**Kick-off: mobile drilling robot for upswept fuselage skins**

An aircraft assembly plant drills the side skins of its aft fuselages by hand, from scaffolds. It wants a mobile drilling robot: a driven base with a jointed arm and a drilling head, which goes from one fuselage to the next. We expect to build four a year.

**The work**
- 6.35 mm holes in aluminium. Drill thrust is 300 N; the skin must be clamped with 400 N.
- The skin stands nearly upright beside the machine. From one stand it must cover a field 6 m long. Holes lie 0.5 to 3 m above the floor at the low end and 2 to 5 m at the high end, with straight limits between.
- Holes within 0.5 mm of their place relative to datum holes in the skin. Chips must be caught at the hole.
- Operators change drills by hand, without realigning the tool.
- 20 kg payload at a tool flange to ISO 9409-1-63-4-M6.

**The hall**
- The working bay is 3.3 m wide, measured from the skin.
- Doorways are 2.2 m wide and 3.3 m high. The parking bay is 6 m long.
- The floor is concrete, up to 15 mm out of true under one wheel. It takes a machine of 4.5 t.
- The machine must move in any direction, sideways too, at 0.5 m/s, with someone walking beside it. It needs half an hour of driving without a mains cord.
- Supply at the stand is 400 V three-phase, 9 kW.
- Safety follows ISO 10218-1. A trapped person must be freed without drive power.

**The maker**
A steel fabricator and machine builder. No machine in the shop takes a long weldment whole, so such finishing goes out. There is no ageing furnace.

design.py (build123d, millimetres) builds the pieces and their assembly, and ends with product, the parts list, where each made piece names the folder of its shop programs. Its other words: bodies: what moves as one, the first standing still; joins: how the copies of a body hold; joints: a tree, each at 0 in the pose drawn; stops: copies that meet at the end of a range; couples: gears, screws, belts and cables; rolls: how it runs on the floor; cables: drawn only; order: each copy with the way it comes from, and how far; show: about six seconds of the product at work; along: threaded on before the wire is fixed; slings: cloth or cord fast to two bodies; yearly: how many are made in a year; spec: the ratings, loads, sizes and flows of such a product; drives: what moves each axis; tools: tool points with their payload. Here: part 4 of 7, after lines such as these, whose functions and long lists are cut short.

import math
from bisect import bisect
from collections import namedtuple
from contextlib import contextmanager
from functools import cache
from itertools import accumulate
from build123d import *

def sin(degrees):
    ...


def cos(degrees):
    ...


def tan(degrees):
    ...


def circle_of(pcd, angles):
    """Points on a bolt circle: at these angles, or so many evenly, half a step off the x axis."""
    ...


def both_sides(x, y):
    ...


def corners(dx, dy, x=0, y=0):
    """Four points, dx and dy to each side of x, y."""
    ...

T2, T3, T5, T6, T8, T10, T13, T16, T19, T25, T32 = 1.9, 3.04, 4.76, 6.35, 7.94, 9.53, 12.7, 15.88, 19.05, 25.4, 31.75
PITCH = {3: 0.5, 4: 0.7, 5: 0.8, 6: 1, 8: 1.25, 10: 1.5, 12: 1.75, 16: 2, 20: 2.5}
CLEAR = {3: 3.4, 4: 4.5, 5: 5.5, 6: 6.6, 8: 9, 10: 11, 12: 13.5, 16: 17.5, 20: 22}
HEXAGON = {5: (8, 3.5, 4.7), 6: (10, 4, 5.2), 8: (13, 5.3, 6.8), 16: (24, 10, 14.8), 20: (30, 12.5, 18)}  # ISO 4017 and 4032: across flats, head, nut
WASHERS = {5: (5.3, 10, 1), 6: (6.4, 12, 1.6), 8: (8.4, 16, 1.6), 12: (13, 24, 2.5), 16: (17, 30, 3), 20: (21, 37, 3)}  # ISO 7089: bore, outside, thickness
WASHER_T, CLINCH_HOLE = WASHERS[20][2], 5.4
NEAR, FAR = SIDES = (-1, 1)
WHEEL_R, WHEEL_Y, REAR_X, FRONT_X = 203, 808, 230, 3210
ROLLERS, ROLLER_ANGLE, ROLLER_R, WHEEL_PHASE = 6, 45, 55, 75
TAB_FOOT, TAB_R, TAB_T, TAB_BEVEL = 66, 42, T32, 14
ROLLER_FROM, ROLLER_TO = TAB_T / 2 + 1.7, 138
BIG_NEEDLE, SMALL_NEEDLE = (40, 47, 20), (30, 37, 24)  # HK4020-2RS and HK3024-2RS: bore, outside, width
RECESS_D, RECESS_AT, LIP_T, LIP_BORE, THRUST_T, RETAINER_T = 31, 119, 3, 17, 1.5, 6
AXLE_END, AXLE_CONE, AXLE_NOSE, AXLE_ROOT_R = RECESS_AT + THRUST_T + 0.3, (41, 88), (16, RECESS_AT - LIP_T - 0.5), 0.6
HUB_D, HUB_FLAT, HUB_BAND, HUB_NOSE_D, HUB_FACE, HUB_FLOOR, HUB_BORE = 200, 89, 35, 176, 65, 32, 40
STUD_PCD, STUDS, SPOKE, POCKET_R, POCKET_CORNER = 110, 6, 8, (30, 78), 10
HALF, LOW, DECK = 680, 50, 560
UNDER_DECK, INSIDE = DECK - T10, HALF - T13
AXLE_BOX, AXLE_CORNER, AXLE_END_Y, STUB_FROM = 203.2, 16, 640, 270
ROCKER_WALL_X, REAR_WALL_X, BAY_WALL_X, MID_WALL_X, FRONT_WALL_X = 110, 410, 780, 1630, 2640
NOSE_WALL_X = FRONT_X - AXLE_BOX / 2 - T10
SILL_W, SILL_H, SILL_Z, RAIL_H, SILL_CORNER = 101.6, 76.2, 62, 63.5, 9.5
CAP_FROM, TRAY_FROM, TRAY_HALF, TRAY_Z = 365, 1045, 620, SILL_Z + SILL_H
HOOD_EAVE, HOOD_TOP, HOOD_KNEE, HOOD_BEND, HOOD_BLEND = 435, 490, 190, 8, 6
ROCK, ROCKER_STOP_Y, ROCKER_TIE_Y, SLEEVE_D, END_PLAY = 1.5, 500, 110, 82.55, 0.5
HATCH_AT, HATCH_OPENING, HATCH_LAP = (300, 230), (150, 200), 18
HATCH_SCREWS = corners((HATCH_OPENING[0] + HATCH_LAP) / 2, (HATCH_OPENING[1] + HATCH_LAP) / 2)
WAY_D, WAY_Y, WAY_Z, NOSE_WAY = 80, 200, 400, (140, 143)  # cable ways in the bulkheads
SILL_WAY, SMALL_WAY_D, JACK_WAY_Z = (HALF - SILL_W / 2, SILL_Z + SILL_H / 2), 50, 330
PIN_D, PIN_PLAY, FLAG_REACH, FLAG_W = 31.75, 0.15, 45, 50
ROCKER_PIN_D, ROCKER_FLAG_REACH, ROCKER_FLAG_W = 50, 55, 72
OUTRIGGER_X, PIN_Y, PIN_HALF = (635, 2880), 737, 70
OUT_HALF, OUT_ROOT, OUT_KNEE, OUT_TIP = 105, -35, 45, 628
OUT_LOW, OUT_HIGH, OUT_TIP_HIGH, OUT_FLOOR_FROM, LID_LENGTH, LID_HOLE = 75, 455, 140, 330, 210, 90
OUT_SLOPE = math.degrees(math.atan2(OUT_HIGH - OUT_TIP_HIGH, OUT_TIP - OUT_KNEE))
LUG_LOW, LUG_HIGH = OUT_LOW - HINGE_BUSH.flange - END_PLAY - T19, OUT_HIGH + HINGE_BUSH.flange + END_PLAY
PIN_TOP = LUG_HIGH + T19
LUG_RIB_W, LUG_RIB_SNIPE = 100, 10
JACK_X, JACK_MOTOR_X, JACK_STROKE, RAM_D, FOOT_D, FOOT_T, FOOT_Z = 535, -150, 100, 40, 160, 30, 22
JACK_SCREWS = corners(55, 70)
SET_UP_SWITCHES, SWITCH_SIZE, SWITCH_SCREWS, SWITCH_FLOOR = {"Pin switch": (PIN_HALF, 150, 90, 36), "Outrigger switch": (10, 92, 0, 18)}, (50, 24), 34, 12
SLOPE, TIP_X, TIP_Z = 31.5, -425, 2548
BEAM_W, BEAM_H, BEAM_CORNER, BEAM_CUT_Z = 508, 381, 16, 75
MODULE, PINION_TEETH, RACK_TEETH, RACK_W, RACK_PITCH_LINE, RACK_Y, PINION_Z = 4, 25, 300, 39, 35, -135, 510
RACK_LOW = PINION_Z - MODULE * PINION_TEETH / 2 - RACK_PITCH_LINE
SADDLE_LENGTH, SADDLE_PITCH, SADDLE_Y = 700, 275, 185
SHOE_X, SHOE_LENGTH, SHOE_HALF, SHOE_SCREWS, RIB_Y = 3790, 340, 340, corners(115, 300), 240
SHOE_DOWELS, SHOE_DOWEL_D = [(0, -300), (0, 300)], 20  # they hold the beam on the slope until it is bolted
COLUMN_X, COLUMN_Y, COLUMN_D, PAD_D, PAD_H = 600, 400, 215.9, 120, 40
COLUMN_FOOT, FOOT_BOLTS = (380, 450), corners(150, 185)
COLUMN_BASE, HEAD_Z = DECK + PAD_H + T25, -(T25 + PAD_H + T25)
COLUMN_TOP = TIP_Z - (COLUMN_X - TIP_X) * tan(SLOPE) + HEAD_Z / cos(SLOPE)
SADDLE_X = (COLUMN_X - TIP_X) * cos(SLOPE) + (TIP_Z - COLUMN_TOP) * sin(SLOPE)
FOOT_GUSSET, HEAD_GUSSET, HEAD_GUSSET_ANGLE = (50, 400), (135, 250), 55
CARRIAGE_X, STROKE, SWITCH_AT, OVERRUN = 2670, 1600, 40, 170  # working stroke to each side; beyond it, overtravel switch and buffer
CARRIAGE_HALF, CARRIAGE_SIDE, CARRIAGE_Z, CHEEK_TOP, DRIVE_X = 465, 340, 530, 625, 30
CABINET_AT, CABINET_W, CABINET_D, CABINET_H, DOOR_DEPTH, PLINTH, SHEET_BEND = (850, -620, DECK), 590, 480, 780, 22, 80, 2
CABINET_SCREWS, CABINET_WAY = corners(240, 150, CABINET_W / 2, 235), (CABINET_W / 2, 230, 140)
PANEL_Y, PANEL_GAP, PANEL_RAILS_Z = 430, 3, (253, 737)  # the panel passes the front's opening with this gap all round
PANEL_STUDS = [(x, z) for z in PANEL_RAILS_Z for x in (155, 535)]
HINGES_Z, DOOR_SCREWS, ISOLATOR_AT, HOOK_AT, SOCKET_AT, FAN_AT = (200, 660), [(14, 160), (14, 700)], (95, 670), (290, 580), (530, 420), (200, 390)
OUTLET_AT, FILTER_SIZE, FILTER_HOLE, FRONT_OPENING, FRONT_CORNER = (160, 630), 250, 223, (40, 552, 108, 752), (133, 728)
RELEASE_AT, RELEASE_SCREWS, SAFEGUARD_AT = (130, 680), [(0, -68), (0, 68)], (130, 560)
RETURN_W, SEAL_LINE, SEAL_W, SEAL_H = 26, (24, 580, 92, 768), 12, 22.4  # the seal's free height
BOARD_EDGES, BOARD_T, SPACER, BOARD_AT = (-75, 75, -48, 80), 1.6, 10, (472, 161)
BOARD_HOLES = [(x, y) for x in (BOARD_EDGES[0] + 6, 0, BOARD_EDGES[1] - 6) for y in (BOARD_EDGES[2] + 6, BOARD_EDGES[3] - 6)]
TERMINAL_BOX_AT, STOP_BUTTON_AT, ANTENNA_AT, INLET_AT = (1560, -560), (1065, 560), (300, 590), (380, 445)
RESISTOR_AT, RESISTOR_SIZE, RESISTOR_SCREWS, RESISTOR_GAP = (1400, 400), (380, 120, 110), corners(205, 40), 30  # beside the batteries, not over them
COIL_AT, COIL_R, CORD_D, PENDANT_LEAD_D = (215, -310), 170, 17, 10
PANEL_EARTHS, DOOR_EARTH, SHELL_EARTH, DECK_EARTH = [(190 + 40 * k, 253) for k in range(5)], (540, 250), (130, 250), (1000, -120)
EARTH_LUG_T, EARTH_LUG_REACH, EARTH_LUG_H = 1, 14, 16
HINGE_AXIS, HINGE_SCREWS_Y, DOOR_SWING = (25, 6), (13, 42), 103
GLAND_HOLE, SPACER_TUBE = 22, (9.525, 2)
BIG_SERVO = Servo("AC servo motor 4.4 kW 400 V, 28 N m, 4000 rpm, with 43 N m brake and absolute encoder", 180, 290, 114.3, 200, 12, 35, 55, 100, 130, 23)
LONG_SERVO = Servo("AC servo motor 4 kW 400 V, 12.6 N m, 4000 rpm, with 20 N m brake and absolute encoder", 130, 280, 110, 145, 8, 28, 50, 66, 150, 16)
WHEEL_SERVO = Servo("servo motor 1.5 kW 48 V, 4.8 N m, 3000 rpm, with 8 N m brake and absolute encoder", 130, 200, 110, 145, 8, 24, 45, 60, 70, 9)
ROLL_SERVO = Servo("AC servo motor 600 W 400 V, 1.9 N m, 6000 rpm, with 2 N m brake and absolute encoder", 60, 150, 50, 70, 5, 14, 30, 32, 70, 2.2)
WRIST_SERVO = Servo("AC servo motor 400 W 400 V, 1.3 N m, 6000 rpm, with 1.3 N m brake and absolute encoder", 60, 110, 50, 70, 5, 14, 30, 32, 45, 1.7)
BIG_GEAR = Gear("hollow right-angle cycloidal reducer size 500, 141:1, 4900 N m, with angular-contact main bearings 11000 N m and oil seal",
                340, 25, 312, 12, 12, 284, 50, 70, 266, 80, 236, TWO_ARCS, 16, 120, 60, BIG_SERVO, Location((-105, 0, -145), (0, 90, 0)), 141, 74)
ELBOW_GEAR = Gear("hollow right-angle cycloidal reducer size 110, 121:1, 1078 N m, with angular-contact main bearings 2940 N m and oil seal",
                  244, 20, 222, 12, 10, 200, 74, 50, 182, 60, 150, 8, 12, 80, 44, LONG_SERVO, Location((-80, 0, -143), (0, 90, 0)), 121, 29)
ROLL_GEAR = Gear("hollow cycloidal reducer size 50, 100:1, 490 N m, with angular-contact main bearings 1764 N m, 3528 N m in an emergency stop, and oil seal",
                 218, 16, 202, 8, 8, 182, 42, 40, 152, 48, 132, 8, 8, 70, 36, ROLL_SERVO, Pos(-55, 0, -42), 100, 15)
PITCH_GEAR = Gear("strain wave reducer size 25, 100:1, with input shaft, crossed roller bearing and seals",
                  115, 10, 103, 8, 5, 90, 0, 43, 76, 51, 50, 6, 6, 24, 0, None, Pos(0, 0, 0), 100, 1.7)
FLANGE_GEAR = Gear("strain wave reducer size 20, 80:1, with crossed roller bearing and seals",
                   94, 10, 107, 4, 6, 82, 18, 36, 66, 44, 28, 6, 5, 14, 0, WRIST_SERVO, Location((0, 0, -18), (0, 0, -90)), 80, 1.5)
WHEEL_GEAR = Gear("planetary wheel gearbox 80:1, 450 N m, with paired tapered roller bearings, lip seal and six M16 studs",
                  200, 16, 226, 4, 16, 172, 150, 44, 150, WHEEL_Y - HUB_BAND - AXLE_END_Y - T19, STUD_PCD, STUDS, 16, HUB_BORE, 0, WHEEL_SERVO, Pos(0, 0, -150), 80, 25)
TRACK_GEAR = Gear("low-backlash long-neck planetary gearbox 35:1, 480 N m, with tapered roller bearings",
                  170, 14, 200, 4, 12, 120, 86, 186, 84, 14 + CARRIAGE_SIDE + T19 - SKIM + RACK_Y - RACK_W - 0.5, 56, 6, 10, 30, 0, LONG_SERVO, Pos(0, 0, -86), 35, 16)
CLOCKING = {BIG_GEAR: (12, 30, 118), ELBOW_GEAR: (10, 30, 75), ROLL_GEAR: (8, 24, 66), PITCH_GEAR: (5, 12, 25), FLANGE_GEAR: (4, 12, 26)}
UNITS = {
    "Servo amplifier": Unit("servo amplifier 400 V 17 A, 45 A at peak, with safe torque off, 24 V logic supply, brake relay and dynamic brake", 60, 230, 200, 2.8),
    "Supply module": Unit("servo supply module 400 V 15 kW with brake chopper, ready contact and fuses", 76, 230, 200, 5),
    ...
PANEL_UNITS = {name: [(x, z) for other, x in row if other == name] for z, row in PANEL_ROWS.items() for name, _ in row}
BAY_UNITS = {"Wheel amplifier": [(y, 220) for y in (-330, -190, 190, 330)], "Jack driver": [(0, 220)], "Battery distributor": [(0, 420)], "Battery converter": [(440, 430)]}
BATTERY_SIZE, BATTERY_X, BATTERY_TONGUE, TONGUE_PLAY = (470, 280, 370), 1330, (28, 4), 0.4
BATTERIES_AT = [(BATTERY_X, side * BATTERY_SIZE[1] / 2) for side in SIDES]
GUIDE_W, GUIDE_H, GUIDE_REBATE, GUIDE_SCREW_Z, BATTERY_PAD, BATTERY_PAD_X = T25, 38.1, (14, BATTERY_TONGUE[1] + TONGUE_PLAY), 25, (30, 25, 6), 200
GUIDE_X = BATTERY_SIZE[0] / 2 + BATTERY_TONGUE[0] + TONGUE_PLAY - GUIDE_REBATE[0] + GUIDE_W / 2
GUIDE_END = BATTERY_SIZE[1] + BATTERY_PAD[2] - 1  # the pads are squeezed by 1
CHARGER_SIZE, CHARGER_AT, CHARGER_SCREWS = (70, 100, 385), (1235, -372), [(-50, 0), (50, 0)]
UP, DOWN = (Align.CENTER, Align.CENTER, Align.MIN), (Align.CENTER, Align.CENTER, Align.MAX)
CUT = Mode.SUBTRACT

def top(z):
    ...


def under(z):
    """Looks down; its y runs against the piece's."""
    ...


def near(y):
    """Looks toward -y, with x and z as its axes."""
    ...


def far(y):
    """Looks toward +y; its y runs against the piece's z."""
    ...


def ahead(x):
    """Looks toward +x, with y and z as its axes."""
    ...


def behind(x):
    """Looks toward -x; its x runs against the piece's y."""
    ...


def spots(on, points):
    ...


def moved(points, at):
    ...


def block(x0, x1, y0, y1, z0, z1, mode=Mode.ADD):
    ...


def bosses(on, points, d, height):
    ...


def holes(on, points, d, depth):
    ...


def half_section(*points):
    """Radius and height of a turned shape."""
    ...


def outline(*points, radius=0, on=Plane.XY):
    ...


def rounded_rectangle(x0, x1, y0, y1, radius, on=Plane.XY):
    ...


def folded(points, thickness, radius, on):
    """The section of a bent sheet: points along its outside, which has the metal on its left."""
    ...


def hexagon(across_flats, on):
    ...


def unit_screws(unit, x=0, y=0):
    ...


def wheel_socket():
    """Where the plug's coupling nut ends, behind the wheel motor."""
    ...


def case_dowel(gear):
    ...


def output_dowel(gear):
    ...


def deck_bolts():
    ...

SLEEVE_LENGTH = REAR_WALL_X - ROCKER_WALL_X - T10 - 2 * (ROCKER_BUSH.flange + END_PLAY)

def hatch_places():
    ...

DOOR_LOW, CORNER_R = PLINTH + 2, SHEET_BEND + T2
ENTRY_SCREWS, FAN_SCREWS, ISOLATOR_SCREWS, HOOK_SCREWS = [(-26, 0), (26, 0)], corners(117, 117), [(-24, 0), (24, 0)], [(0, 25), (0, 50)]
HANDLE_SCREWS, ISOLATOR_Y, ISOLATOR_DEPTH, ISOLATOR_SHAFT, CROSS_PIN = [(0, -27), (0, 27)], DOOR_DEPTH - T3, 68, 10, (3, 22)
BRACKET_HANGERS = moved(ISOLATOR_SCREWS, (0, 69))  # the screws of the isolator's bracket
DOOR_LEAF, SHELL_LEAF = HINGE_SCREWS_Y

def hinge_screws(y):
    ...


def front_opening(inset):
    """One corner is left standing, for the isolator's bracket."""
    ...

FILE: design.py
@cache
def make_mounting_panel():
    """It is fitted out and wired on the bench, and slides straight in onto four studs."""
    with BuildPart() as plate:
        extrude(front_opening(PANEL_GAP), T6)
        holes(top(T6), [p for name, places in PANEL_UNITS.items() for at in places for p in unit_screws(UNITS[name], *at)] + PANEL_EARTHS, 5, T6)
        holes(top(T6), moved(BOARD_HOLES, BOARD_AT), 3, T6)
        holes(top(T6), PANEL_STUDS, CLEAR[10], T6)
    return plate.part


@cache
def make_panel_rail():
    """Welded between the cabinet's sides."""
    with BuildPart() as bar:
        block(T2, CABINET_W - T2, -T25 / 2, T25 / 2, 0, T10)
        holes(top(T10), [(x, 0) for x, _ in PANEL_STUDS[:2]], 8, T10)
    return bar.part


@cache
def make_cabinet_front():
    """It closes the shell between its returns, as a face for the door's seal."""
    with BuildPart() as plate:
        extrude(rounded_rectangle(RETURN_W, CABINET_W - RETURN_W, T3, CABINET_H - T2, 0), T3)
        extrude(front_opening(0), T3, mode=CUT)
        holes(top(T3), moved(BRACKET_HANGERS, ISOLATOR_AT), 4, T3)
    return plate.part


@cache
def make_isolator_bracket():
    with BuildPart() as plate:
        extrude(rounded_rectangle(-35, 35, -22, BRACKET_HANGERS[0][1] + 9, 5), T3)
        holes(top(T3), [(0, 0)], CROSS_PIN[1] + 3, T3)
        holes(top(T3), ISOLATOR_SCREWS + BRACKET_HANGERS, CLEAR[4], T3)
    return plate.part


@cache
def make_door_seal():
    """Its hollow is left off"""
    x0, x1, z0, z1 = SEAL_LINE
    with BuildPart() as seal:
        with BuildSketch(near(T2)):
            add(rounded_rectangle(x0, x1, z0, z1, 2 * SEAL_W))
            add(rounded_rectangle(x0 + SEAL_W, x1 - SEAL_W, z0 + SEAL_W, z1 - SEAL_W, SEAL_W), mode=CUT)
        extrude(amount=-SEAL_H)
    return seal.part


@cache
def make_cabinet_door():
    w, h = CABINET_W, CABINET_H
    with BuildPart() as door:
        extrude(folded([(0, DOOR_DEPTH), (0, 0), (w, 0), (w, DOOR_DEPTH)], T2, SHEET_BEND, top(DOOR_LOW + CORNER_R + 1)), h - DOOR_LOW - 2 * CORNER_R - 2)
        extrude(folded([(DOOR_DEPTH, h), (0, h), (0, DOOR_LOW), (DOOR_DEPTH, DOOR_LOW)], T2, SHEET_BEND, ahead(CORNER_R + 1)), w - 2 * CORNER_R - 2)
        holes(near(0), DOOR_SCREWS, CLEAR[4], T2)
        holes(near(0), [ISOLATOR_AT], CROSS_PIN[1] + 8, T2)
        holes(near(0), [SOCKET_AT], GLAND_HOLE, T2)
        holes(near(0), [DOOR_EARTH], 5, T2)
        holes(near(0), moved(HOOK_SCREWS, HOOK_AT) + moved(ENTRY_SCREWS, SOCKET_AT) + moved(HANDLE_SCREWS, ISOLATOR_AT), CLINCH_HOLE, T2)
        holes(ahead(w), hinge_screws(DOOR_LEAF), CLINCH_HOLE, T2)
    return door.part


@cache
def make_door_spacer():
    d, wall = SPACER_TUBE
    with BuildPart() as tube:
        Cylinder(d / 2, DOOR_DEPTH - T2, align=UP)
        Cylinder(d / 2 - wall, DOOR_DEPTH - T2, align=UP, mode=CUT)
    return tube.part


@cache
def make_door_hinge():
    """The leaf on the cabinet, with the outer knuckles and the pin."""
    x, z = HINGE_AXIS
    with BuildPart() as leaf:
        block(x, x + 7, -28, 28, 0, z)
        bosses(near(28), [HINGE_AXIS], 10, 56)
        block(x - 6, x + 7, -12.2, 12.2, 0, 12, CUT)
        extrude(rounded_rectangle(x + 5.5, 50, -28, 28, 1), 3)
        bosses(near(28), [HINGE_AXIS], 4, 56)
        holes(top(3), [(SHELL_LEAF, -18), (SHELL_LEAF, 18)], CLEAR[4], 3)
    return leaf.part


@cache
def make_door_hinge_leaf():
    x, z = HINGE_AXIS
    with BuildPart() as leaf:
        extrude(rounded_rectangle(6, x - 5.5, -28, 28, 1), 3)
        block(x - 7, x, -12, 12, 1.5, z)
        bosses(near(12), [HINGE_AXIS], 10, 24)
        holes(near(-12), [HINGE_AXIS], 4.1, 24)
        holes(top(3), [(DOOR_LEAF, -18), (DOOR_LEAF, 18)], CLEAR[4], 3)
    return leaf.part


@cache
def make_pendant_hook():
    with BuildPart() as hook:
        extrude(folded([(-125, 28), (-125, 0), (0, 0), (0, 62)], T5, T5, ahead(-25)), 50)
        holes(near(-T5), HOOK_SCREWS, CLEAR[4], T5)
    return hook.part


@cache
def make_pendant():
    """It hangs by its handle at the origin, face toward +z."""
    with BuildPart() as pendant:
        extrude(outline((-84, 22), (84, 22), (84, -165), (66, -190), (66, -280), (-66, -280), (-66, -190), (-84, -165), radius=18), 46)
        fillet(pendant.edges().group_by(Axis.Z)[-1], 8)
        block(-30, 30, -32, 0, 0, 46, CUT)
        block(-60, 60, -135, -45, 43, 46, CUT)
        with Locations((0, -215, 46)):
            with GridLocations(20, 20, 5, 5):
                Box(14, 14, 2, align=UP)
        bosses(top(46), [(56, -12)], 30, 16)  # stop button
    return pendant.part


@cache
def make_pendant_screen():
    with BuildPart() as screen:
        block(-60, 60, -135, -45, 43, 45.5)
    return screen.part


@cache
def make_isolator():
    """It stays in the cabinet; the cross pin of its shaft enters the handle as the door shuts."""
    (pin, across), reach = CROSS_PIN, ISOLATOR_Y + T3 + 14
    with BuildPart() as switch:
        block(-32, 32, -35, 35, -ISOLATOR_DEPTH, 0)
        Cylinder(ISOLATOR_SHAFT / 2, reach, align=UP)
        bosses(ahead(-across / 2), [(0, reach - 4)], pin, across)
        holes(Plane.XY, ISOLATOR_SCREWS, 4, 12)
    return switch.part


@cache
def make_isolator_handle():
    """Its lever and its base are drawn as one"""
    pin, across = CROSS_PIN
    with BuildPart() as handle:
        Cylinder(36, 20, align=UP)
        extrude(rounded_rectangle(-34, 58, -9, 9, 6, top(20)), 24)
        holes(under(0), [(0, 0)], ISOLATOR_SHAFT + 4, 16)
        block(-across / 2 - 2, across / 2 + 2, -pin / 2 - 0.5, pin / 2 + 0.5, 0, 16, CUT)
        holes(top(20), HANDLE_SCREWS, 9, 15)
        holes(top(5), HANDLE_SCREWS, CLEAR[4], 5)
    return handle.part


@cache
def make_gland(cable_d):
    with BuildPart() as entry:
        extrude(rounded_rectangle(-34, 34, -20, 20, 10), 5)
        extrude(hexagon(32, top(5)), 22)
        bosses(under(0), [(0, 0)], GLAND_HOLE - 0.5, 5)
        holes(top(27), [(0, 0)], cable_d + 0.2, 32)
        holes(top(5), ENTRY_SCREWS, CLEAR[4], 5)
    return entry.part


@cache
def make_safeguard_socket():
    with BuildPart() as receptacle:
        extrude(rounded_rectangle(-34, 34, -20, 20, 10), 5)
        bosses(top(5), [(0, 0)], 23, 22)
        bosses(under(0), [(0, 0)], GLAND_HOLE - 0.5, 5)
        holes(top(27), [(0, 0)], 19, 8)
        holes(top(19), circle_of(13, 9) + circle_of(5, 3), 1.5, 8)
        holes(top(5), ENTRY_SCREWS, CLEAR[4], 5)
    return receptacle.part


@cache
def make_release_station():
    """A key picks one axis; its brake is off only while the button is held down. Both are drawn fixed"""
    with BuildPart() as station:
        extrude(rounded_rectangle(-25, 25, -76, 76, 8), 5)
        extrude(rounded_rectangle(-40, 40, -58, 58, 8), 65)
        fillet(station.edges().group_by(Axis.Z)[-1], 4)
        bosses(top(65), [(0, -25), (0, 25)], 30, 12)
        holes(top(77), [(0, -25)], 24, 3)  # the button, sunk in its collar
        block(-1.5, 1.5, 14, 36, 77, 97)  # the key
        holes(top(5), RELEASE_SCREWS, CLEAR[4], 5)
    return station.part


@cache
def make_earth_lug(size):
    bore, outside, _ = WASHERS[size]
    with BuildPart() as lug:
        with BuildSketch():
            SlotCenterPoint((EARTH_LUG_REACH / 2, 0), (0, 0), outside)
        extrude(amount=EARTH_LUG_T)
        bosses(Plane.XY, [(EARTH_LUG_REACH, 0)], 7, EARTH_LUG_H)
        holes(top(EARTH_LUG_T), [(0, 0)], bore, EARTH_LUG_T)
    return lug.part


@cache
def make_fan(depth=100):
    """Louvres over a filter mat; the mat and the rotor are left off"""
    half = FILTER_SIZE / 2
    with BuildPart() as fan:
        extrude(rounded_rectangle(-half, half, -half, half, 6), 5)
        extrude(rounded_rectangle(3 - half, half - 3, 3 - half, half - 3, 45, top(5)), depth - 5)
        with GridLocations(0, 16, 1, 12):
            Box(170, 10, depth, align=UP, mode=CUT)
        holes(top(5), FAN_SCREWS, CLEAR[4], 5)
    return fan.part


def make_outlet_filter():
    return make_fan(28)

@cache
def make_brake_resistor():
    """It stands on two feet and its terminal case, with air under it."""
    x, y, height = RESISTOR_SIZE[0] / 2, RESISTOR_SIZE[1] / 2, RESISTOR_SIZE[2]
    with BuildPart() as resistor:
        extrude(rounded_rectangle(-x, x, -y, y, 6, top(RESISTOR_GAP)), height)
        block(-30, 30, -30, 30, 0, RESISTOR_GAP)
        for end in SIDES:
            block(end * (x - 4), end * x, -y + 8, y - 8, 0, RESISTOR_GAP)
            block(end * x, end * (x + 28), -y + 8, y - 8, 0, 4)
        with Locations((0, 0, RESISTOR_GAP + height)):
            with GridLocations(20, 0, 17, 1):
                Box(8, 2 * y, 30, align=DOWN, mode=CUT)
        holes(top(4), RESISTOR_SCREWS, CLEAR[6], 4)
    return resistor.part


@cache
def make_unit(name):
    unit = UNITS[name]
    x, y = unit.w / 2, unit.h / 2
    with BuildPart() as case:
        block(-x, x, -y - 16, y + 16, 0, 3)
        block(-x, x, -y, y, 3, unit.depth - 12)
        with Locations((0, 0, unit.depth - 12)):  # keyed terminal plugs
            with GridLocations(0, 0.3 * unit.h, 1, 3):
                Box(0.5 * unit.w, 0.18 * unit.h, 12, align=UP)
        holes(top(3), unit_screws(unit), CLEAR[5], 3)
    return case.part


@cache
def make_brake_board():
    with BuildPart() as board:
        extrude(rounded_rectangle(*BOARD_EDGES, 0), BOARD_T)
        holes(top(BOARD_T), BOARD_HOLES, 3.2, BOARD_T)
    return board.part


@cache
def make_board_spacer():
    with BuildPart() as spacer:
        extrude(hexagon(5.5, Plane.XY), SPACER)
        Cylinder(1.5, 6, align=DOWN)
        holes(top(SPACER), [(0, 0)], 3, 7)
    return spacer.part


@cache
def make_battery():
    x, y, height = BATTERY_SIZE[0] / 2, BATTERY_SIZE[1] / 2, BATTERY_SIZE[2]
    with BuildPart() as battery:
        extrude(rounded_rectangle(-x - BATTERY_TONGUE[0], x + BATTERY_TONGUE[0], -y + 20, y - 20, 20), BATTERY_TONGUE[1])
        extrude(rounded_rectangle(-x, x, -y, y, 12), height)
        bosses(behind(-x), [(-50, height - 50), (50, height - 50)], 24, 18)
    return battery.part


@cache
def make_charger():
    x, y, height = CHARGER_SIZE[0] / 2, CHARGER_SIZE[1] / 2, CHARGER_SIZE[2]
    with BuildPart() as charger:
        block(-x - 26, x + 26, -30, 30, 0, 4)
        extrude(rounded_rectangle(-x, x, -y, y, 12), height)
        holes(top(4), CHARGER_SCREWS, CLEAR[6], 4)
    return charger.part


@cache
def make_terminal_box():
    with BuildPart() as box:
        extrude(rounded_rectangle(-70, 70, -108, 108, 10), 4)
        extrude(rounded_rectangle(-75, 75, -85, 85, 14), 150)
        extrude(rounded_rectangle(-79, 79, -89, 89, 16, top(150)), 24)
        bosses(ahead(75), [(y, 50) for y in (-50, 0, 50)], 38, 26)
        holes(top(4), corners(55, 97), CLEAR[6], 4)
    return box.part


@cache
def make_stop_button():
    with BuildPart() as button:
        extrude(rounded_rectangle(-42, 42, -42, 42, 10), 4)
        revolve(half_section((0, 4), (30, 4), (28, 52), (20, 52), (20, 62), (36, 66), (36, 80), (24, 88), (0, 88)), Axis.Z)
        holes(top(4), corners(32, 32)[::3], CLEAR[5], 4)
    return button.part


@cache
def make_mains_plug():
    with BuildPart() as plug:
        revolve(half_section((0, 0), (15, 0), (18, 25), (32, 45), (32, 140), (28, 140), (28, 160), (0, 160)), Axis.Z)
        block(-32, 32, -32, 0, 60, 130)
    return plug.part


@cache
def make_antenna():
    with BuildPart() as puck:
        extrude(rounded_rectangle(-85, 85, -22, 22, 14), 4)
        Cylinder(56, 42, align=UP)
        fillet(puck.edges().group_by(Axis.Z)[-1], 12)
        holes(top(4), [(-70, 0), (70, 0)], CLEAR[5], 4)
    return puck.part


# ---------------------------------------------------------------- assembly: where each copy lies, what it moves with, what holds it, and its turn

places, bodies, joins, joints, drives, couples, stops = {}, {"frame": []}, [], [], [], [], []
benches, carriers = [[]], ["frame"]
X, Y, Z = Vector(1, 0, 0), Vector(0, 1, 0), Vector(0, 0, 1)
WORLD, HEADING = Location(), Rot(0, 0, 90)  # the robot faces +y


def numbers(vector):
    return [round(v, 5) for v in (HEADING * Pos(vector)).position]


def point(frame, x=0, y=0, z=0):
    return numbers((frame * Pos(x, y, z)).position)


def toward(frame, x=0, y=0, z=0):
    return ((frame * Pos(x, y, z)).position - frame.position).normalized()


def across(x):
    return ahead(x).location


def along(y, thickness):
    """A plate drawn as x and z, with its middle at y."""
    return near(y + thickness / 2).location


def new(piece, place, carrier=None):
    places.setdefault(piece, []).append(HEADING * place)
    name = f"{piece}-{len(places[piece])}"
    bodies.setdefault(carrier or carriers[-1], []).append(name)
    return name


def step(names, way, travel):
    """way: where they come from, or several moves from their place outward."""
    moves = {"path": [numbers(move) for move in way]} if isinstance(way, list) else {"from": numbers(way), "travel": travel}
    benches[-1].append({"put": names, **(moves if benches[-1] else {})})


def put(piece, place, way=None, travel=400, **held):
    """One copy, brought in along its own z unless a way is given, and joined to the copies named."""
    name = new(piece, place)
    step([name], way or toward(place, z=1), travel)
    joins.extend([name, other, kind] for kind, others in held.items() for other in ([others] if isinstance(others, str) else others))
    return name


def put_all(piece, on, points, travel, *beyond):
    where = spots(on, points)
    names, way = [new(piece, place) for place in where], toward(where[0], z=1)
    step(names, [way * travel, *beyond] if beyond else way, travel)
    return names


LOCKED = ", thread lock"


def screw(size, length, on, points, kind="Cap screw", beyond=(), lock=""):
    """beyond: the moves that bring them in from outside, where their own axis doesn't."""
    return put_all(f"{kind} M{size}x{length}{lock}", on, points, length + 5, *beyond)


def clinch(sheet, outside, points, *beyond):
    """Nuts in the back of a sheet, whose outer face is given."""
    for place in spots(outside, points):
        nut = face(place, under(-T2))
        put("Clinch nut M4", nut, [toward(nut, z=1) * 12, *beyond], press=sheet)


def screw_from_aside(size, length, on, points, lock=""):
    for x, y in points:
        screw(size, length, on, [(x, y)], beyond=[toward(on, x, y) * 150], lock=lock)


def face(frame, plane):
    return frame * plane.location


@contextmanager
def aside(name, way, travel=600):
    """What is built on the bench first and then comes in as one."""
    benches.append([])
    yield
    built = benches.pop()
    benches[-1].append({"group": name, "steps": built})
    benches[-1].append({"put": ["@" + name], **({"path": [numbers(move) for move in way]} if isinstance(way, list) else {"from": numbers(way), "travel": travel})})


@contextmanager
def moving(name):
    carriers.append(name)
    yield
    carriers.pop()


def hinge(name, on, frame, limits=None, moves=None, **more):
    joints.append({"name": name, "type": "hinge", "on": on, "moves": moves or name, "at": point(frame), "axis": numbers(toward(frame, z=1)), **({"range": limits} if limits else {}), **more})


def slide(name, on, frame, way, limits, moves=None, **more):
    joints.append({"name": name, "type": "slide", "on": on, "moves": moves or name, "at": point(frame), "axis": numbers(way), "range": limits, **more})


MOTORS = {BIG_SERVO: "Main motor", LONG_SERVO: "Long motor", WHEEL_SERVO: "Wheel motor", ROLL_SERVO: "Roll motor", WRIST_SERVO: "Wrist motor"}
GEARS = {"Main reducer": BIG_GEAR, "Elbow reducer": ELBOW_GEAR, "Roll reducer": ROLL_GEAR, "Pitch reducer": PITCH_GEAR, "Flange reducer": FLANGE_GEAR, "Wheel gearbox": WHEEL_GEAR,
         "Track gearbox": TRACK_GEAR}


def put_gear(piece, joint, place, output, driven, way=1):
    """A gearhead as it is sold: its case on the present body, its output on the driven one, its input on a hinge of its own."""
    gear = GEARS[piece]
    parts = [new(piece, place), new(piece + " output", output, driven), new(piece + " input", place * gear.seat, joint + " input")]
    step(parts, toward(place, z=way), 400)
    if gear in CLOCKING:
        d, length, _ = CLOCKING[gear]
        put(f"Dowel {d}x{length}", spots(place * Pos(0, 0, gear.thick * (way < 0) - length / 2), case_dowel(gear))[0], toward(place, z=way), 100, press=parts[0])
        with moving(driven):
            put(f"Dowel {d}x{length}", spots(output * Pos(0, 0, gear.face - length / 2), output_dowel(gear))[0], travel=length, press=parts[1])
    hinge(joint + " input", carriers[-1], place * gear.seat)
    couples.append({"follows": joint + " input", "drive": joint, "ratio": gear.ratio, "between": [parts[2], parts[1]], "unit": True})
    return parts


def put_motor(servo, place, rotor_body, screw_length, hub=None, beyond=()):
    parts = [new(MOTORS[servo], place), new(MOTORS[servo] + " rotor", place, rotor_body)]
    step(parts, toward(place, z=-1), servo.reach + servo.length)
    screw(servo.screw, screw_length, face(place, under(-0.1 * servo.square)), circle_of(servo.pcd, 4), beyond=beyond)
    if hub:
        joins.append([parts[1], hub, "press"])  # a keyed hub that the gearhead's own screw clamps
    return parts


def screw_on_washers(size, length, on, points):
    put_all(f"Washer M{size}", on, points, 20)
    screw(size, length, on * Pos(0, 0, WASHERS[size][2]), points)


GRIPS = {}


def put_grip(piece, place, d, length, wall, way=None, rim=5):
    """A cable grip in a hole of this diameter; without a rim it is pushed right in."""
    GRIPS[piece] = d, length, rim
    put(piece, place, way, length + 10, press=wall)


def drive(joint, by, rated, peak, speed, brake=True):
    drives.append({"joint": joint, "by": by, "rated": rated, "peak": peak, "speed": speed, "brake": brake})


def screw_flange(gear, place, length, side=1, lock=""):
    screw(gear.screw, length, face(place, top(gear.thick) if side > 0 else under(0)), circle_of(gear.pcd, gear.count), lock=lock)


def side_name(side):
    return "right" if side == NEAR else "left"


# ---- frame weldment

BEAM = Location((TIP_X, 0, TIP_Z), (0, SLOPE, 0))
DOWN_SLOPE, OFF_BEAM = toward(BEAM, x=1), toward(BEAM, z=1)
OUTRIGGERS = {f"{end} {side_name(side)}": (Location((x, side * PIN_Y, 0), (0, 0, 90 * side)), side * fold)
              for end, x, fold in (("rear", OUTRIGGER_X[0], -1), ("front", OUTRIGGER_X[1], 1)) for side in SIDES}

rear_wall = put("Rear bulkhead", across(REAR_WALL_X))
bay_wall_place = across(BAY_WALL_X)
rear_sides = [put("Rear side plate", Pos(REAR_WALL_X, 0, 0) * along(side * (HALF - T13 / 2), T13), side * Y, weld=rear_wall) for side in SIDES]
bay_wall = put("Bay bulkhead", bay_wall_place, X, weld=rear_sides)
sills = [put("Sill", Pos(BAY_WALL_X + T10, side * (HALF - SILL_W / 2), SILL_Z + SILL_H / 2), side * Y, weld=bay_wall) for side in SIDES]
middle_wall = put("Middle bulkhead", across(MID_WALL_X), Z, 600, weld=sills)
front_wall = put("Front bulkhead", across(FRONT_WALL_X), X, weld=sills)
front_sides = [put("Front side plate", Pos(FRONT_WALL_X, 0, 0) * along(side * (HALF - T13 / 2), T13), side * Y, weld=front_wall) for side in SIDES]
nose_wall = put("Nose bulkhead", across(NOSE_WALL_X), X, weld=front_sides)
with aside("battery tray", Z, 600):
    tray = put("Battery tray", Pos(0, 0, TRAY_Z))
    for end in SIDES:
        put("Battery guide", Location((BATTERY_X + end * GUIDE_X, 0, TRAY_Z + T6), (0, 0, 90 * end)), weld=tray)
joins += [[tray, wall, "weld"] for wall in (*sills, middle_wall)]
ribs = [put("Shoe rib", along(side * RIB_Y, T13), Z, 600, weld=[front_wall, nose_wall]) for side in SIDES]
shoe = put("Shoe plate", BEAM * Pos(SHOE_X, 0, -T19 - T25), weld=ribs)
for side in SIDES:
    put("Top rail", Pos(MID_WALL_X + T10, side * (HALF - SILL_W / 2), DECK - T10 - RAIL_H / 2), side * Y, weld=[middle_wall, front_wall])
    stub_end = Location((FRONT_X, side * AXLE_END_Y, WHEEL_R), (-90 * side, 0, 0))
    stub = put("Axle stub", stub_end * Pos(0, 0, STUB_FROM - AXLE_END_Y), X, weld=nose_wall)
    put("Drive plate", stub_end, weld=stub)
    for y in (STUB_FROM + 110, AXLE_END_Y - 40):
        put("Stub gusset", Pos(NOSE_WALL_X + T10, 0, WHEEL_R + AXLE_BOX / 2) * along(side * y, T10), Z, weld=[stub, nose_wall])
    put("Front cap", Pos((FRONT_WALL_X + NOSE_WALL_X + T10) / 2, side * (HALF + CAP_FROM) / 2, UNDER_DECK), weld=[front_wall, nose_wall, front_sides[side > 0]])
side_plates = dict(zip(OUTRIGGERS, rear_sides + front_sides))
for name, (root, fold) in OUTRIGGERS.items():
    for z in (LUG_LOW, LUG_HIGH):
        put("Hinge lug", root * Location((0, 0, z + T19 / 2), (90 - 90 * fold, 0, 0)) * Pos(0, 0, -T19 / 2), toward(root, x=1), weld=side_plates[name])
for piece, x, walls, plates in (("Rear lug rib", (REAR_WALL_X + T10 + BAY_WALL_X) / 2, [rear_wall, bay_wall], rear_sides),
                                ("Front lug rib", (FRONT_WALL_X + T10 + NOSE_WALL_X) / 2, [front_wall, nose_wall], front_sides)):
    for side, side_plate in zip(SIDES, plates):
        put(piece, Location((x, side * INSIDE, LUG_LOW + (T19 - T10) / 2), (0, 0, -90 * side)), -Z, 50, weld=[side_plate, *walls])
with aside("deck", Z, 400):
    deck_plate = put("Deck plate", Pos(0, 0, UNDER_DECK))
    for x, y in deck_bolts():
        put("Anchor block", Pos(x, y, UNDER_DECK - T25), -Z, 50, weld=deck_plate)
joins += [[deck_plate, wall, "weld"] for wall in (rear_wall, bay_wall, middle_wall, *rear_sides)]
hood_cheeks = [put("Right hood cheek", near(T10 - HALF).location, -Y, weld=rear_sides[0]), put("Left hood cheek", near(HALF - T10).location * Rot(0, 180, 0), Y, weld=rear_sides[1])]
rocker_wall = put("Rocker bulkhead", across(ROCKER_WALL_X), Z, 600, weld=hood_cheeks)
stop_height = WHEEL_R + AXLE_BOX / 2 / cos(ROCK) + (ROCKER_STOP_Y + T13 / 2) * tan(ROCK)
rocker_stops = [put("Rocker stop", Pos(ROCKER_WALL_X + T10, 0, stop_height) * along(side * y, T13), Z, weld=[rocker_wall, rear_wall])
                for y in (ROCKER_STOP_Y, ROCKER_TIE_Y) for side in SIDES]  # the inner two only tie the bulkheads, beside the pin
put("Rear hood", WORLD, (Z - X).normalized(), 700, weld=[*hood_cheeks, rear_wall])
for wall, x, way in ((rear_wall, REAR_WALL_X, (WAY_Y, WAY_Z)), (bay_wall, BAY_WALL_X, (WAY_Y, WAY_Z)), (nose_wall, NOSE_WALL_X, NOSE_WAY)):
    for place in spots(ahead(x + T10), both_sides(*way)):
        put("Grommet", place, [X * 150, Y * -1200] if wall == bay_wall else [X * 40, Z * -600], glue=wall)
for wall, outside in ((bay_wall, behind(BAY_WALL_X)), (front_wall, ahead(FRONT_WALL_X + T10))):
    for place in spots(outside, both_sides(*SILL_WAY)):
        put("Small grommet", place, [toward(place, z=1) * 40, Y * math.copysign(LUG_RIB_W + SMALL_WAY_D, -place.position.Y), Z * -300], glue=wall)
for name, (root, _) in OUTRIGGERS.items():
    put("Small grommet", face(root, ahead(HALF - PIN_Y)) * Pos(0, JACK_WAY_Z, 0), travel=200, glue=side_plates[name])


def put_flagged_pin(piece, place, label, travel, screwed=True, flag="Pin flag", reach=FLAG_REACH):
    with aside(label, toward(place, z=1), travel):
        pin = put(piece, place)
        put(flag, place, weld=pin)
    if screwed:
        screw(8, 16, face(place, top(T6)), [(reach, 0)], lock=LOCKED)
    return pin


# ---- rocker

ROCKER = Pos(REAR_X, 0, WHEEL_R)
SLEEVE = Location(((ROCKER_WALL_X + T10 + REAR_WALL_X) / 2, 0, WHEEL_R), (0, 90, 0))
with moving("rocker"), aside("rocker", -Z, 400):
    rocker_tube = put("Rocker tube", ROCKER)
    sleeve = put("Rocker sleeve", SLEEVE, weld=rocker_tube)
    for side in SIDES:
        put("Drive plate", ROCKER * Location((0, side * AXLE_END_Y, 0), (-90 * side, 0, 0)), weld=rocker_tube)
    for plane in (top(SLEEVE_LENGTH / 2), under(-SLEEVE_LENGTH / 2)):
        put("Rocker bush", face(SLEEVE, plane), travel=60, press=sleeve)
put_flagged_pin("Rocker pin", Location((REAR_WALL_X + T10, 0, WHEEL_R), (0, 90, 180)), "rocker pin", 335, flag="Rocker flag", reach=ROCKER_FLAG_REACH)
hinge("rocker", "frame", SLEEVE, [-ROCK, ROCK], holds_by="load")
stops += [{"joint": "rocker", "at": side * ROCK, "between": [rocker_tube, plate]} for side, plate in zip(SIDES, rocker_stops)]

# ---- wheels: front right and rear left are of one hand

wheels, wheel_motors = [], {}


def put_half_roller(name, wheel, place):
    put("Thrust washer", place * Pos(0, 0, TAB_T / 2), travel=110)
    with moving(name), aside(name, toward(place, z=1), 110):
        core = put("Roller core", place)
        tread = put("Roller tread", place, overmould=core)
        put("Needle bearing 30", place * Pos(0, 0, RECESS_AT - LIP_T - SMALL_NEEDLE[2]), toward(place, z=-1), 110, press=core)
        put("Needle bearing 40", place * Pos(0, 0, ROLLER_FROM), toward(place, z=-1), 30, press=core)
    put("Outer thrust washer", place * Pos(0, 0, AXLE_END - THRUST_T), travel=20)
    put("Roller retainer", place * Pos(0, 0, AXLE_END), travel=20)
    screw(8, 16, face(place, top(AXLE_END + RETAINER_T)), [(0, 0)], "Button screw", lock=LOCKED)
    hinge(name, wheel, place * Pos(0, 0, sum(AXLE_CONE) / 2))
    return tread


def put_wheel(name, carrier, x, side, hand):
    centre = Location((x, side * WHEEL_Y, WHEEL_R), (90, 90 + 90 * side, 0))
    gearbox, outward = centre * Pos(0, 0, -HUB_BAND - WHEEL_GEAR.face), toward(centre, z=1)
    hub_place = centre * Rot(0, 0, WHEEL_PHASE)
    wheel_motors[name] = gearbox * WHEEL_GEAR.seat
    with moving(carrier):
        with aside(name + " drive", outward):
            parts = put_gear("Wheel gearbox", name, gearbox, gearbox * Rot(0, 0, WHEEL_PHASE), name)
            drive(name, put_motor(WHEEL_SERVO, wheel_motors[name], name + " input", 25, parts[2]), 320, 800, 225)
        screw_flange(WHEEL_GEAR, gearbox, 35)
        way_out = [outward * -15, Z * 120, X * (HATCH_AT[0] - REAR_X), Z * 250] if carrier == "rocker" else [outward * -60, X * 300]
        put("Wheel plug", wheel_motors[name] * wheel_socket(), way_out)
    joints.append({"name": name, "type": "hinge", "on": carrier, "moves": name, "at": point(centre), "axis": numbers(Y)})
    slant = Plane((WHEEL_R - ROLLER_R, 0, 0), x_dir=(0, sin(ROLLER_ANGLE), -hand * cos(ROLLER_ANGLE)), z_dir=(0, hand * cos(ROLLER_ANGLE), sin(ROLLER_ANGLE)))
    axles = [hub_place * Rot(0, 0, 360 * k / ROLLERS) * slant.location * Rot(0, 0, 0 if slant.y_dir.X > 0 else 180) for k in range(ROLLERS)]
    with moving(name):
        with aside(name, outward):
            hub = put("Wheel hub", hub_place)
            tabs = [put("Roller tab", axle * Pos(0, 0, -TAB_T / 2), toward(axle, y=1), 60, weld=hub) for axle in axles]
            for axle, tab in zip(axles, tabs):
                put("Roller axle", axle, travel=145, press=tab)
            treads = [put_half_roller(f"{name} roller {k + 1}{half}", name, axle * turn) for half, turn in (("a", WORLD), ("b", Rot(180, 0, 0))) for k, axle in enumerate(axles)]
        put_all("Nut M16" + LOCKED, face(hub_place, top(HUB_FLOOR - HUB_BAND)), circle_of(STUD_PCD, STUDS), 90)
    wheels.append([name, *treads])


for side in SIDES:
    put_wheel(f"rear {side_name(side)} wheel", "rocker", REAR_X, side, -side)
    put_wheel(f"front {side_name(side)} wheel", "frame", FRONT_X, side, side)
hatches = put_all("Hood hatch", top(HOOD_TOP), hatch_places(), 50)
screw(5, 8, top(HOOD_TOP + T2), [p for at in hatch_places() for p in moved(HATCH_SCREWS, at)], "Button screw")

# ---- outriggers: the rear ones fold forward, the front ones back


def put_outrigger(name, root, fold):
    leg, jack = name + " outrigger", root * Pos(JACK_X, 0, OUT_LOW + T19)
    for piece, (y, z, turn, _) in SET_UP_SWITCHES.items():
        place = face(root, ahead(HALF - PIN_Y)) * Location((-fold * y, z, 0), (0, 0, turn))
        put(piece, place, travel=200)
        screw(5, 20, place * Pos(0, 0, SWITCH_FLOOR), both_sides(SWITCH_SCREWS / 2, 0), beyond=[toward(place, z=1) * 200], lock=LOCKED)
    with moving(leg), aside(leg, toward(root, x=1), 300):
        floor = put("Outrigger floor", jack * Pos(0, 0, -T19))
        cheeks = [put("Outrigger cheek", root * along(side * (OUT_HALF - T8 / 2), T8), toward(root, y=side), weld=floor) for side in SIDES]
        plates = [put("Hinge plate", root * Pos(0, 0, z), toward(root, x=-1), weld=cheeks) for z in (OUT_LOW, OUT_HIGH - T19)]
        put("Outrigger tip", root * across(OUT_TIP - T8), weld=[floor, *cheeks])
        put("Outrigger lid", root * Location((OUT_KNEE, 0, OUT_HIGH), (0, OUT_SLOPE, 0)) * Pos(4, 0, -T8), weld=cheeks)
        for plate, plane in zip(plates, (under(OUT_LOW), top(OUT_HIGH))):
            bush = [put("Flanged bush", place, travel=30, press=plate) for place in spots(face(root, plane), [(0, -PIN_HALF), (0, PIN_HALF)])]
        parts = [new("Screw jack", jack), new("Jack motor", jack), new("Jack ram", jack, name + " jack")]
        step(parts, Z, 500)
        screw(12, 30, face(jack, top(16)), JACK_SCREWS)
        with moving(name + " jack"):
            put("Jack foot", root * Pos(JACK_X, 0, FOOT_Z), -Z, 50)
            screw(12, 35, face(root * Pos(JACK_X, 0, 0), under(FOOT_Z + 15)), [(0, 0)], lock=LOCKED)
    put_flagged_pin("Outrigger pin", root * Location((0, fold * PIN_HALF, PIN_TOP), (0, 0, -90 * fold)), name + " hinge pin", 440)
    with moving(name + " lock"):
        lock = put_flagged_pin("Outrigger pin", root * Pos(0, -fold * PIN_HALF, PIN_TOP), name + " lock pin", 440, screwed=False)
    slide(name + " lock", "frame", root * Pos(0, -fold * PIN_HALF, PIN_TOP), Z, [0, 440], comes_out=True)  # it goes into the stow hole once the outrigger is folded
    hinge(leg, "frame", root * Pos(0, fold * PIN_HALF, OUT_HIGH), sorted((0, 90 * fold)), after={name + " lock": 440}, holds_by=[lock, bush[fold < 0]])
    slide(name + " jack", leg, jack, -Z, [0, JACK_STROKE])
    drive(name + " jack", [parts[0], parts[2]], 25000, 30000, 5)


for name, (root, fold) in OUTRIGGERS.items():
    put_outrigger(name, root, fold)

# ---- the bay under the deck


def out_of_bay(y, z, forward=10):
    return [X * forward, Z * (310 - z), X * 65, Y * -1200]


def put_units(table, wall, way_out=lambda x, y: (), *screws_first):
    for name, at in table.items():
        for x, y in at:
            put_all(name, wall, [(x, y)], 150, *way_out(x, y))
            screw(5, 8, wall * Pos(0, 0, 3), unit_screws(UNITS[name], x, y), "Button screw", way_out(x, y, *screws_first))


def put_earth(size, length, place, *beyond):
    """A lug on a spot of bare metal, under a washer and a screw of its own. Without a length, a nut holds it on a stud."""
    put_all(f"Earth lug M{size}", place, [(0, 0)], 30, *beyond)
    put_all(f"Washer M{size}", place * Pos(0, 0, EARTH_LUG_T), [(0, 0)], 30, *beyond)
    put_all(f"Cap screw M{size}x{length}" if length else f"Nut M{size}", place * Pos(0, 0, EARTH_LUG_T + WASHERS[size][2]), [(0, 0)], 30, *beyond)


def put_earth_stud(sheet, place, *beyond):
    put("Earth stud", place * Pos(0, 0, -T2), toward(place, z=-1), 30, press=sheet)
    put_earth(5, None, place, *beyond)


TRAY = Pos(0, 0, TRAY_Z + T6)
BAY_WALL = bay_wall_place * Pos(0, 0, T10)
FRAME_LUG = face(Pos(*DECK_EARTH, 0), under(UNDER_DECK))
put_units(BAY_UNITS, BAY_WALL, out_of_bay, 130)
put_earth(6, 12, FRAME_LUG, Y * -800)
for x, y in BATTERIES_AT:
    put("Battery", TRAY * Pos(x, y, 0), Y, 1200, rests=tray)
for side in SIDES:
    guide_ends = face(TRAY * Location((BATTERY_X, 0, GUIDE_SCREW_Z), (0, 0, 90 * side)), ahead(GUIDE_END))
    with aside(side_name(side) + " battery bar", side * Y):
        bar = put("Battery bar", guide_ends)
        for place in spots(guide_ends, both_sides(BATTERY_PAD_X, 0)):
            put("Battery pad", place, -side * Y, 20, glue=bar)
    screw(8, 25, guide_ends * Pos(0, 0, T13), both_sides(GUIDE_X, 0), beyond=[side * Y * 500])
put("Charger", TRAY * Pos(*CHARGER_AT, 0), -Y, 500)
screw(6, 10, TRAY * Pos(*CHARGER_AT, 4), CHARGER_SCREWS, beyond=[Z * 80, Y * -500])

# ---- columns: where the beam needs lining up, slotted shims are pushed in over the pads; they are left off


def put_column(side):
    axis = Pos(COLUMN_X, side * COLUMN_Y, 0)
    put_all("Stud M20x150" + LOCKED, axis * Pos(0, 0, UNDER_DECK - T25 + 150), FOOT_BOLTS, 60)
    put_all("Levelling pad", axis * Pos(0, 0, DECK), FOOT_BOLTS, 160)
    with aside(side_name(side) + " column", Z):
        foot = put("Column foot", axis * Pos(0, 0, DECK + PAD_H))
        pipe = put("Column pipe", axis * Pos(0, 0, COLUMN_BASE), weld=foot)
        for turn in range(0, 360, 90):
            radial = axis * Rot(0, 0, turn)
            put("Foot gusset", radial * Pos(COLUMN_D / 2, 0, COLUMN_BASE) * along(0, T10), toward(radial, x=1), weld=[foot, pipe])
        head = put("Column head", BEAM * Location((SADDLE_X, 0, HEAD_Z), (0, 0, 90 - 90 * side)), weld=pipe)
        for piece, turn in (("Rear head gusset", -HEAD_GUSSET_ANGLE), ("Front head gusset", HEAD_GUSSET_ANGLE)):
            radial = axis * Rot(0, 0, side * (turn - 90))
            put(piece, radial * Pos(0, 0, COLUMN_TOP) * along(0, T10), -Z, weld=[head, pipe])
    put_all("Washer M20", axis * Pos(0, 0, COLUMN_BASE), FOOT_BOLTS, 80)
    for k in range(2):
        put_all("Nut M20", axis * Pos(0, 0, COLUMN_BASE + WASHER_T + k * HEXAGON[20][2]), FOOT_BOLTS, 80)


for side in SIDES:
    put_column(side)

# ---- cabinet

CABINET = Pos(*CABINET_AT)
PANEL, DOOR, CABINET_RIGHT, CABINET_LEFT = face(CABINET, near(PANEL_Y)), face(CABINET, near(0)), face(CABINET, ahead(CABINET_W)), face(CABINET, behind(0))
BOARD, INLET = PANEL * Pos(*BOARD_AT, SPACER), CABINET_LEFT * Pos(-INLET_AT[0], INLET_AT[1], 0)
CABINET_BACK = face(CABINET, far(CABINET_D)) * Pos(OUTLET_AT[0], -OUTLET_AT[1], 0)
SWITCH_PLATE = face(CABINET, near(ISOLATOR_Y + T3)) * Pos(*ISOLATOR_AT, 0)
RELEASE, SAFEGUARD = spots(CABINET_RIGHT, [RELEASE_AT, SAFEGUARD_AT])
PANEL_LUGS, SHELL_LUG, DOOR_LUG = spots(PANEL, PANEL_EARTHS), face(CABINET, ahead(T2)) * Pos(*SHELL_EARTH, 0), face(DOOR * Location((*DOOR_EARTH, 0), (0, 0, 180)), under(-T2))
terminal_box = put("Terminal box", Pos(*TERMINAL_BOX_AT, DECK))
screw(6, 10, Pos(*TERMINAL_BOX_AT, DECK + 4), corners(55, 97))
with aside("cabinet", [Z * 10, Y * -800]):
    shell = put("Cabinet shell", CABINET)
    clinch(shell, face(CABINET, near(DOOR_DEPTH)), DOOR_SCREWS, Z * 900)
    clinch(shell, CABINET_RIGHT, hinge_screws(SHELL_LEAF) + moved(FAN_SCREWS, FAN_AT) + moved(RELEASE_SCREWS, RELEASE_AT) + moved(ENTRY_SCREWS, SAFEGUARD_AT), Z * 900)
    clinch(shell, INLET, ENTRY_SCREWS, Z * 900)
    clinch(shell, CABINET_BACK, FAN_SCREWS, Z * 900)
    put_earth_stud(shell, SHELL_LUG, Z * 900)
    floor = put("Cabinet floor", CABINET, -Z, weld=shell)
    front = put("Cabinet front", face(CABINET, near(DOOR_DEPTH + T3)), -Y, weld=[shell, floor])
    for z in PANEL_RAILS_Z:
        put("Panel rail", PANEL * Pos(0, z, -T6 - T10), Z, 800, weld=shell)
    put("Cabinet roof", CABINET * Pos(0, 0, CABINET_H - T2), weld=shell)
    put("Cabinet plinth", CABINET, -Y, weld=front)
    put_grip("Cabinet grip", CABINET * Pos(*CABINET_WAY[:2], T3), CABINET_WAY[2], T3, floor, [Z * 200, Y * -500])
    put("Cord gland", INLET, travel=50)
    screw(4, 10, INLET * Pos(0, 0, 5), ENTRY_SCREWS, "Button screw")
    put("Fan", CABINET_RIGHT * Pos(*FAN_AT, 0), travel=50)
    screw(4, 10, CABINET_RIGHT * Pos(*FAN_AT, 5), FAN_SCREWS, "Button screw")
    put("Outlet filter", CABINET_BACK, travel=50)
    screw(4, 10, CABINET_BACK * Pos(0, 0, 5), FAN_SCREWS, "Button screw")
    for piece, place, screws in (("Brake release station", RELEASE, RELEASE_SCREWS), ("Safeguard socket", SAFEGUARD, ENTRY_SCREWS)):
        put(piece, place, travel=50)
        screw(4, 10, place * Pos(0, 0, 5), screws, "Button screw")
    put_all("Stud M8x30" + LOCKED, PANEL * Pos(0, 0, 30 - T6 - T10), PANEL_STUDS, CABINET_D)
screw(8, 12, CABINET * Pos(0, 0, T3), CABINET_SCREWS, beyond=[Z * 200, Y * -500])
with aside("panel", -Y, CABINET_D):
    put("Mounting panel", PANEL * Pos(0, 0, -T6))
    for place in PANEL_LUGS:
        put_earth(5, 8, place)
    put_units(PANEL_UNITS, PANEL)
    put_all("Board spacer", PANEL * Pos(*BOARD_AT, 0), BOARD_HOLES, 20)
    put("Brake board", BOARD)
    screw(3, 6, BOARD * Pos(0, 0, BOARD_T), BOARD_HOLES)
put_all("Washer M8", PANEL, PANEL_STUDS, CABINET_D)
put_all("Nut M8", PANEL * Pos(0, 0, WASHERS[8][2]), PANEL_STUDS, CABINET_D)
with aside("isolator", -Y, 200):
    put("Isolator", SWITCH_PLATE)
    put("Isolator bracket", SWITCH_PLATE, travel=60)
    screw(4, 12, SWITCH_PLATE * Pos(0, 0, T3), ISOLATOR_SCREWS, "Button screw")
screw(4, 8, SWITCH_PLATE * Pos(0, 0, T3), BRACKET_HANGERS, "Button screw")
with moving("door"), aside("door", -Y, 200):
    door = put("Cabinet door", CABINET)
    clinch(door, DOOR, moved(HOOK_SCREWS, HOOK_AT) + moved(ENTRY_SCREWS, SOCKET_AT) + moved(HANDLE_SCREWS, ISOLATOR_AT), Y * 40)
    clinch(door, CABINET_RIGHT, hinge_screws(DOOR_LEAF), Y * 40)
    put_earth_stud(door, DOOR_LUG)
    spacers = [put("Door spacer", DOOR * Pos(x, z, -DOOR_DEPTH), Y, 50, weld=door) for x, z in DOOR_SCREWS]
    put("Door seal", CABINET, Y, 50, glue=door)
    put("Isolator handle", DOOR * Pos(*ISOLATOR_AT, 0), travel=50)
    screw(4, 10, DOOR * Pos(*ISOLATOR_AT, 5), HANDLE_SCREWS, "Button screw")
    put("Pendant gland", DOOR * Pos(*SOCKET_AT, 0), travel=50)
    screw(4, 10, DOOR * Pos(*SOCKET_AT, 5), ENTRY_SCREWS, "Button screw")
    hook = put("Pendant hook", CABINET * Pos(HOOK_AT[0], 0, HOOK_AT[1]), -Y, 50)
    screw(4, 10, DOOR * Pos(*HOOK_AT, T5), HOOK_SCREWS, "Button screw")
for z in HINGES_Z:
    step([new("Door hinge", CABINET_RIGHT * Pos(0, z, 0)), new("Door hinge leaf", CABINET_RIGHT * Pos(0, z, 0), "door")], X, 20)
for carrier, leaf in (("frame", SHELL_LEAF), ("door", DOOR_LEAF)):
    with moving(carrier):
        screw(4, 8, CABINET_RIGHT * Pos(0, 0, 3), hinge_screws(leaf), "Button screw")
undone = {f"door screw {k}": 45 * 360 for k in (1, 2)}

for (name, turns), where in zip(undone.items(), DOOR_SCREWS):
    with moving(name):
        screw(4, 30, DOOR, [where])
    hinge(name, "frame", DOOR * Pos(*where, 0), [0, turns], type="screw", pitch=PITCH[4], comes_out=True)
hinge("door", "frame", CABINET * Pos(CABINET_W + HINGE_AXIS[1], HINGE_AXIS[0], HINGES_Z[0]), [0, DOOR_SWING], after=undone, holds_by="hand")
PENDANT = DOOR * Pos(HOOK_AT[0], HOOK_AT[1] + T5, 66)
pendant = [new("Pendant", PENDANT, "door"), new("Pendant screen", PENDANT, "door")]
step(pendant, [Z * 25, Y * -150], 0)
joins.append([pendant[0], hook, "rests"])
stops += [{"joint": "door", "at": 0, "between": [spacers[0], shell]}, {"joint": "door", "at": DOOR_SWING, "between": [door, terminal_box]}]
put("Brake resistor", Pos(*RESISTOR_AT, DECK))
screw(6, 12, Pos(*RESISTOR_AT, DECK + 4), RESISTOR_SCREWS)
put("Stop button", Pos(*STOP_BUTTON_AT, DECK))
screw(5, 12, Pos(*STOP_BUTTON_AT, DECK + 4), corners(32, 32)[::3])
PLUG = Location((COIL_AT[0] + 55, COIL_AT[1] - 70, HOOD_TOP + T2 + 32), (-90, 0, 180))
put("Mains plug", PLUG, Z, rests=hatches[0])
put("Antenna", Pos(*ANTENNA_AT, HOOD_TOP))
screw(5, 10, Pos(*ANTENNA_AT, HOOD_TOP + 4), [(-70, 0), (70, 0)], "Button screw")

# ---- beam

HEAD_BOLTS = [(k * SADDLE_PITCH, side * SADDLE_Y) for k in (-1, 0, 1) for side in SIDES]
BEAM_NEAR, BEAM_FAR = face(BEAM, near(-BEAM_W / 2)), face(BEAM, far(BEAM_W / 2))
RACK = BEAM * Pos(CARRIAGE_X + DRIVE_X, RACK_Y, RACK_LOW)
put_all("Levelling pad", BEAM * Pos(SADDLE_X, 0, HEAD_Z + T25), HEAD_BOLTS, 60)
for x, y in SHOE_DOWELS:
    put("Dowel 20x50", BEAM * Pos(SHOE_X + x, y, -T19 - T25), travel=60, press=shoe)
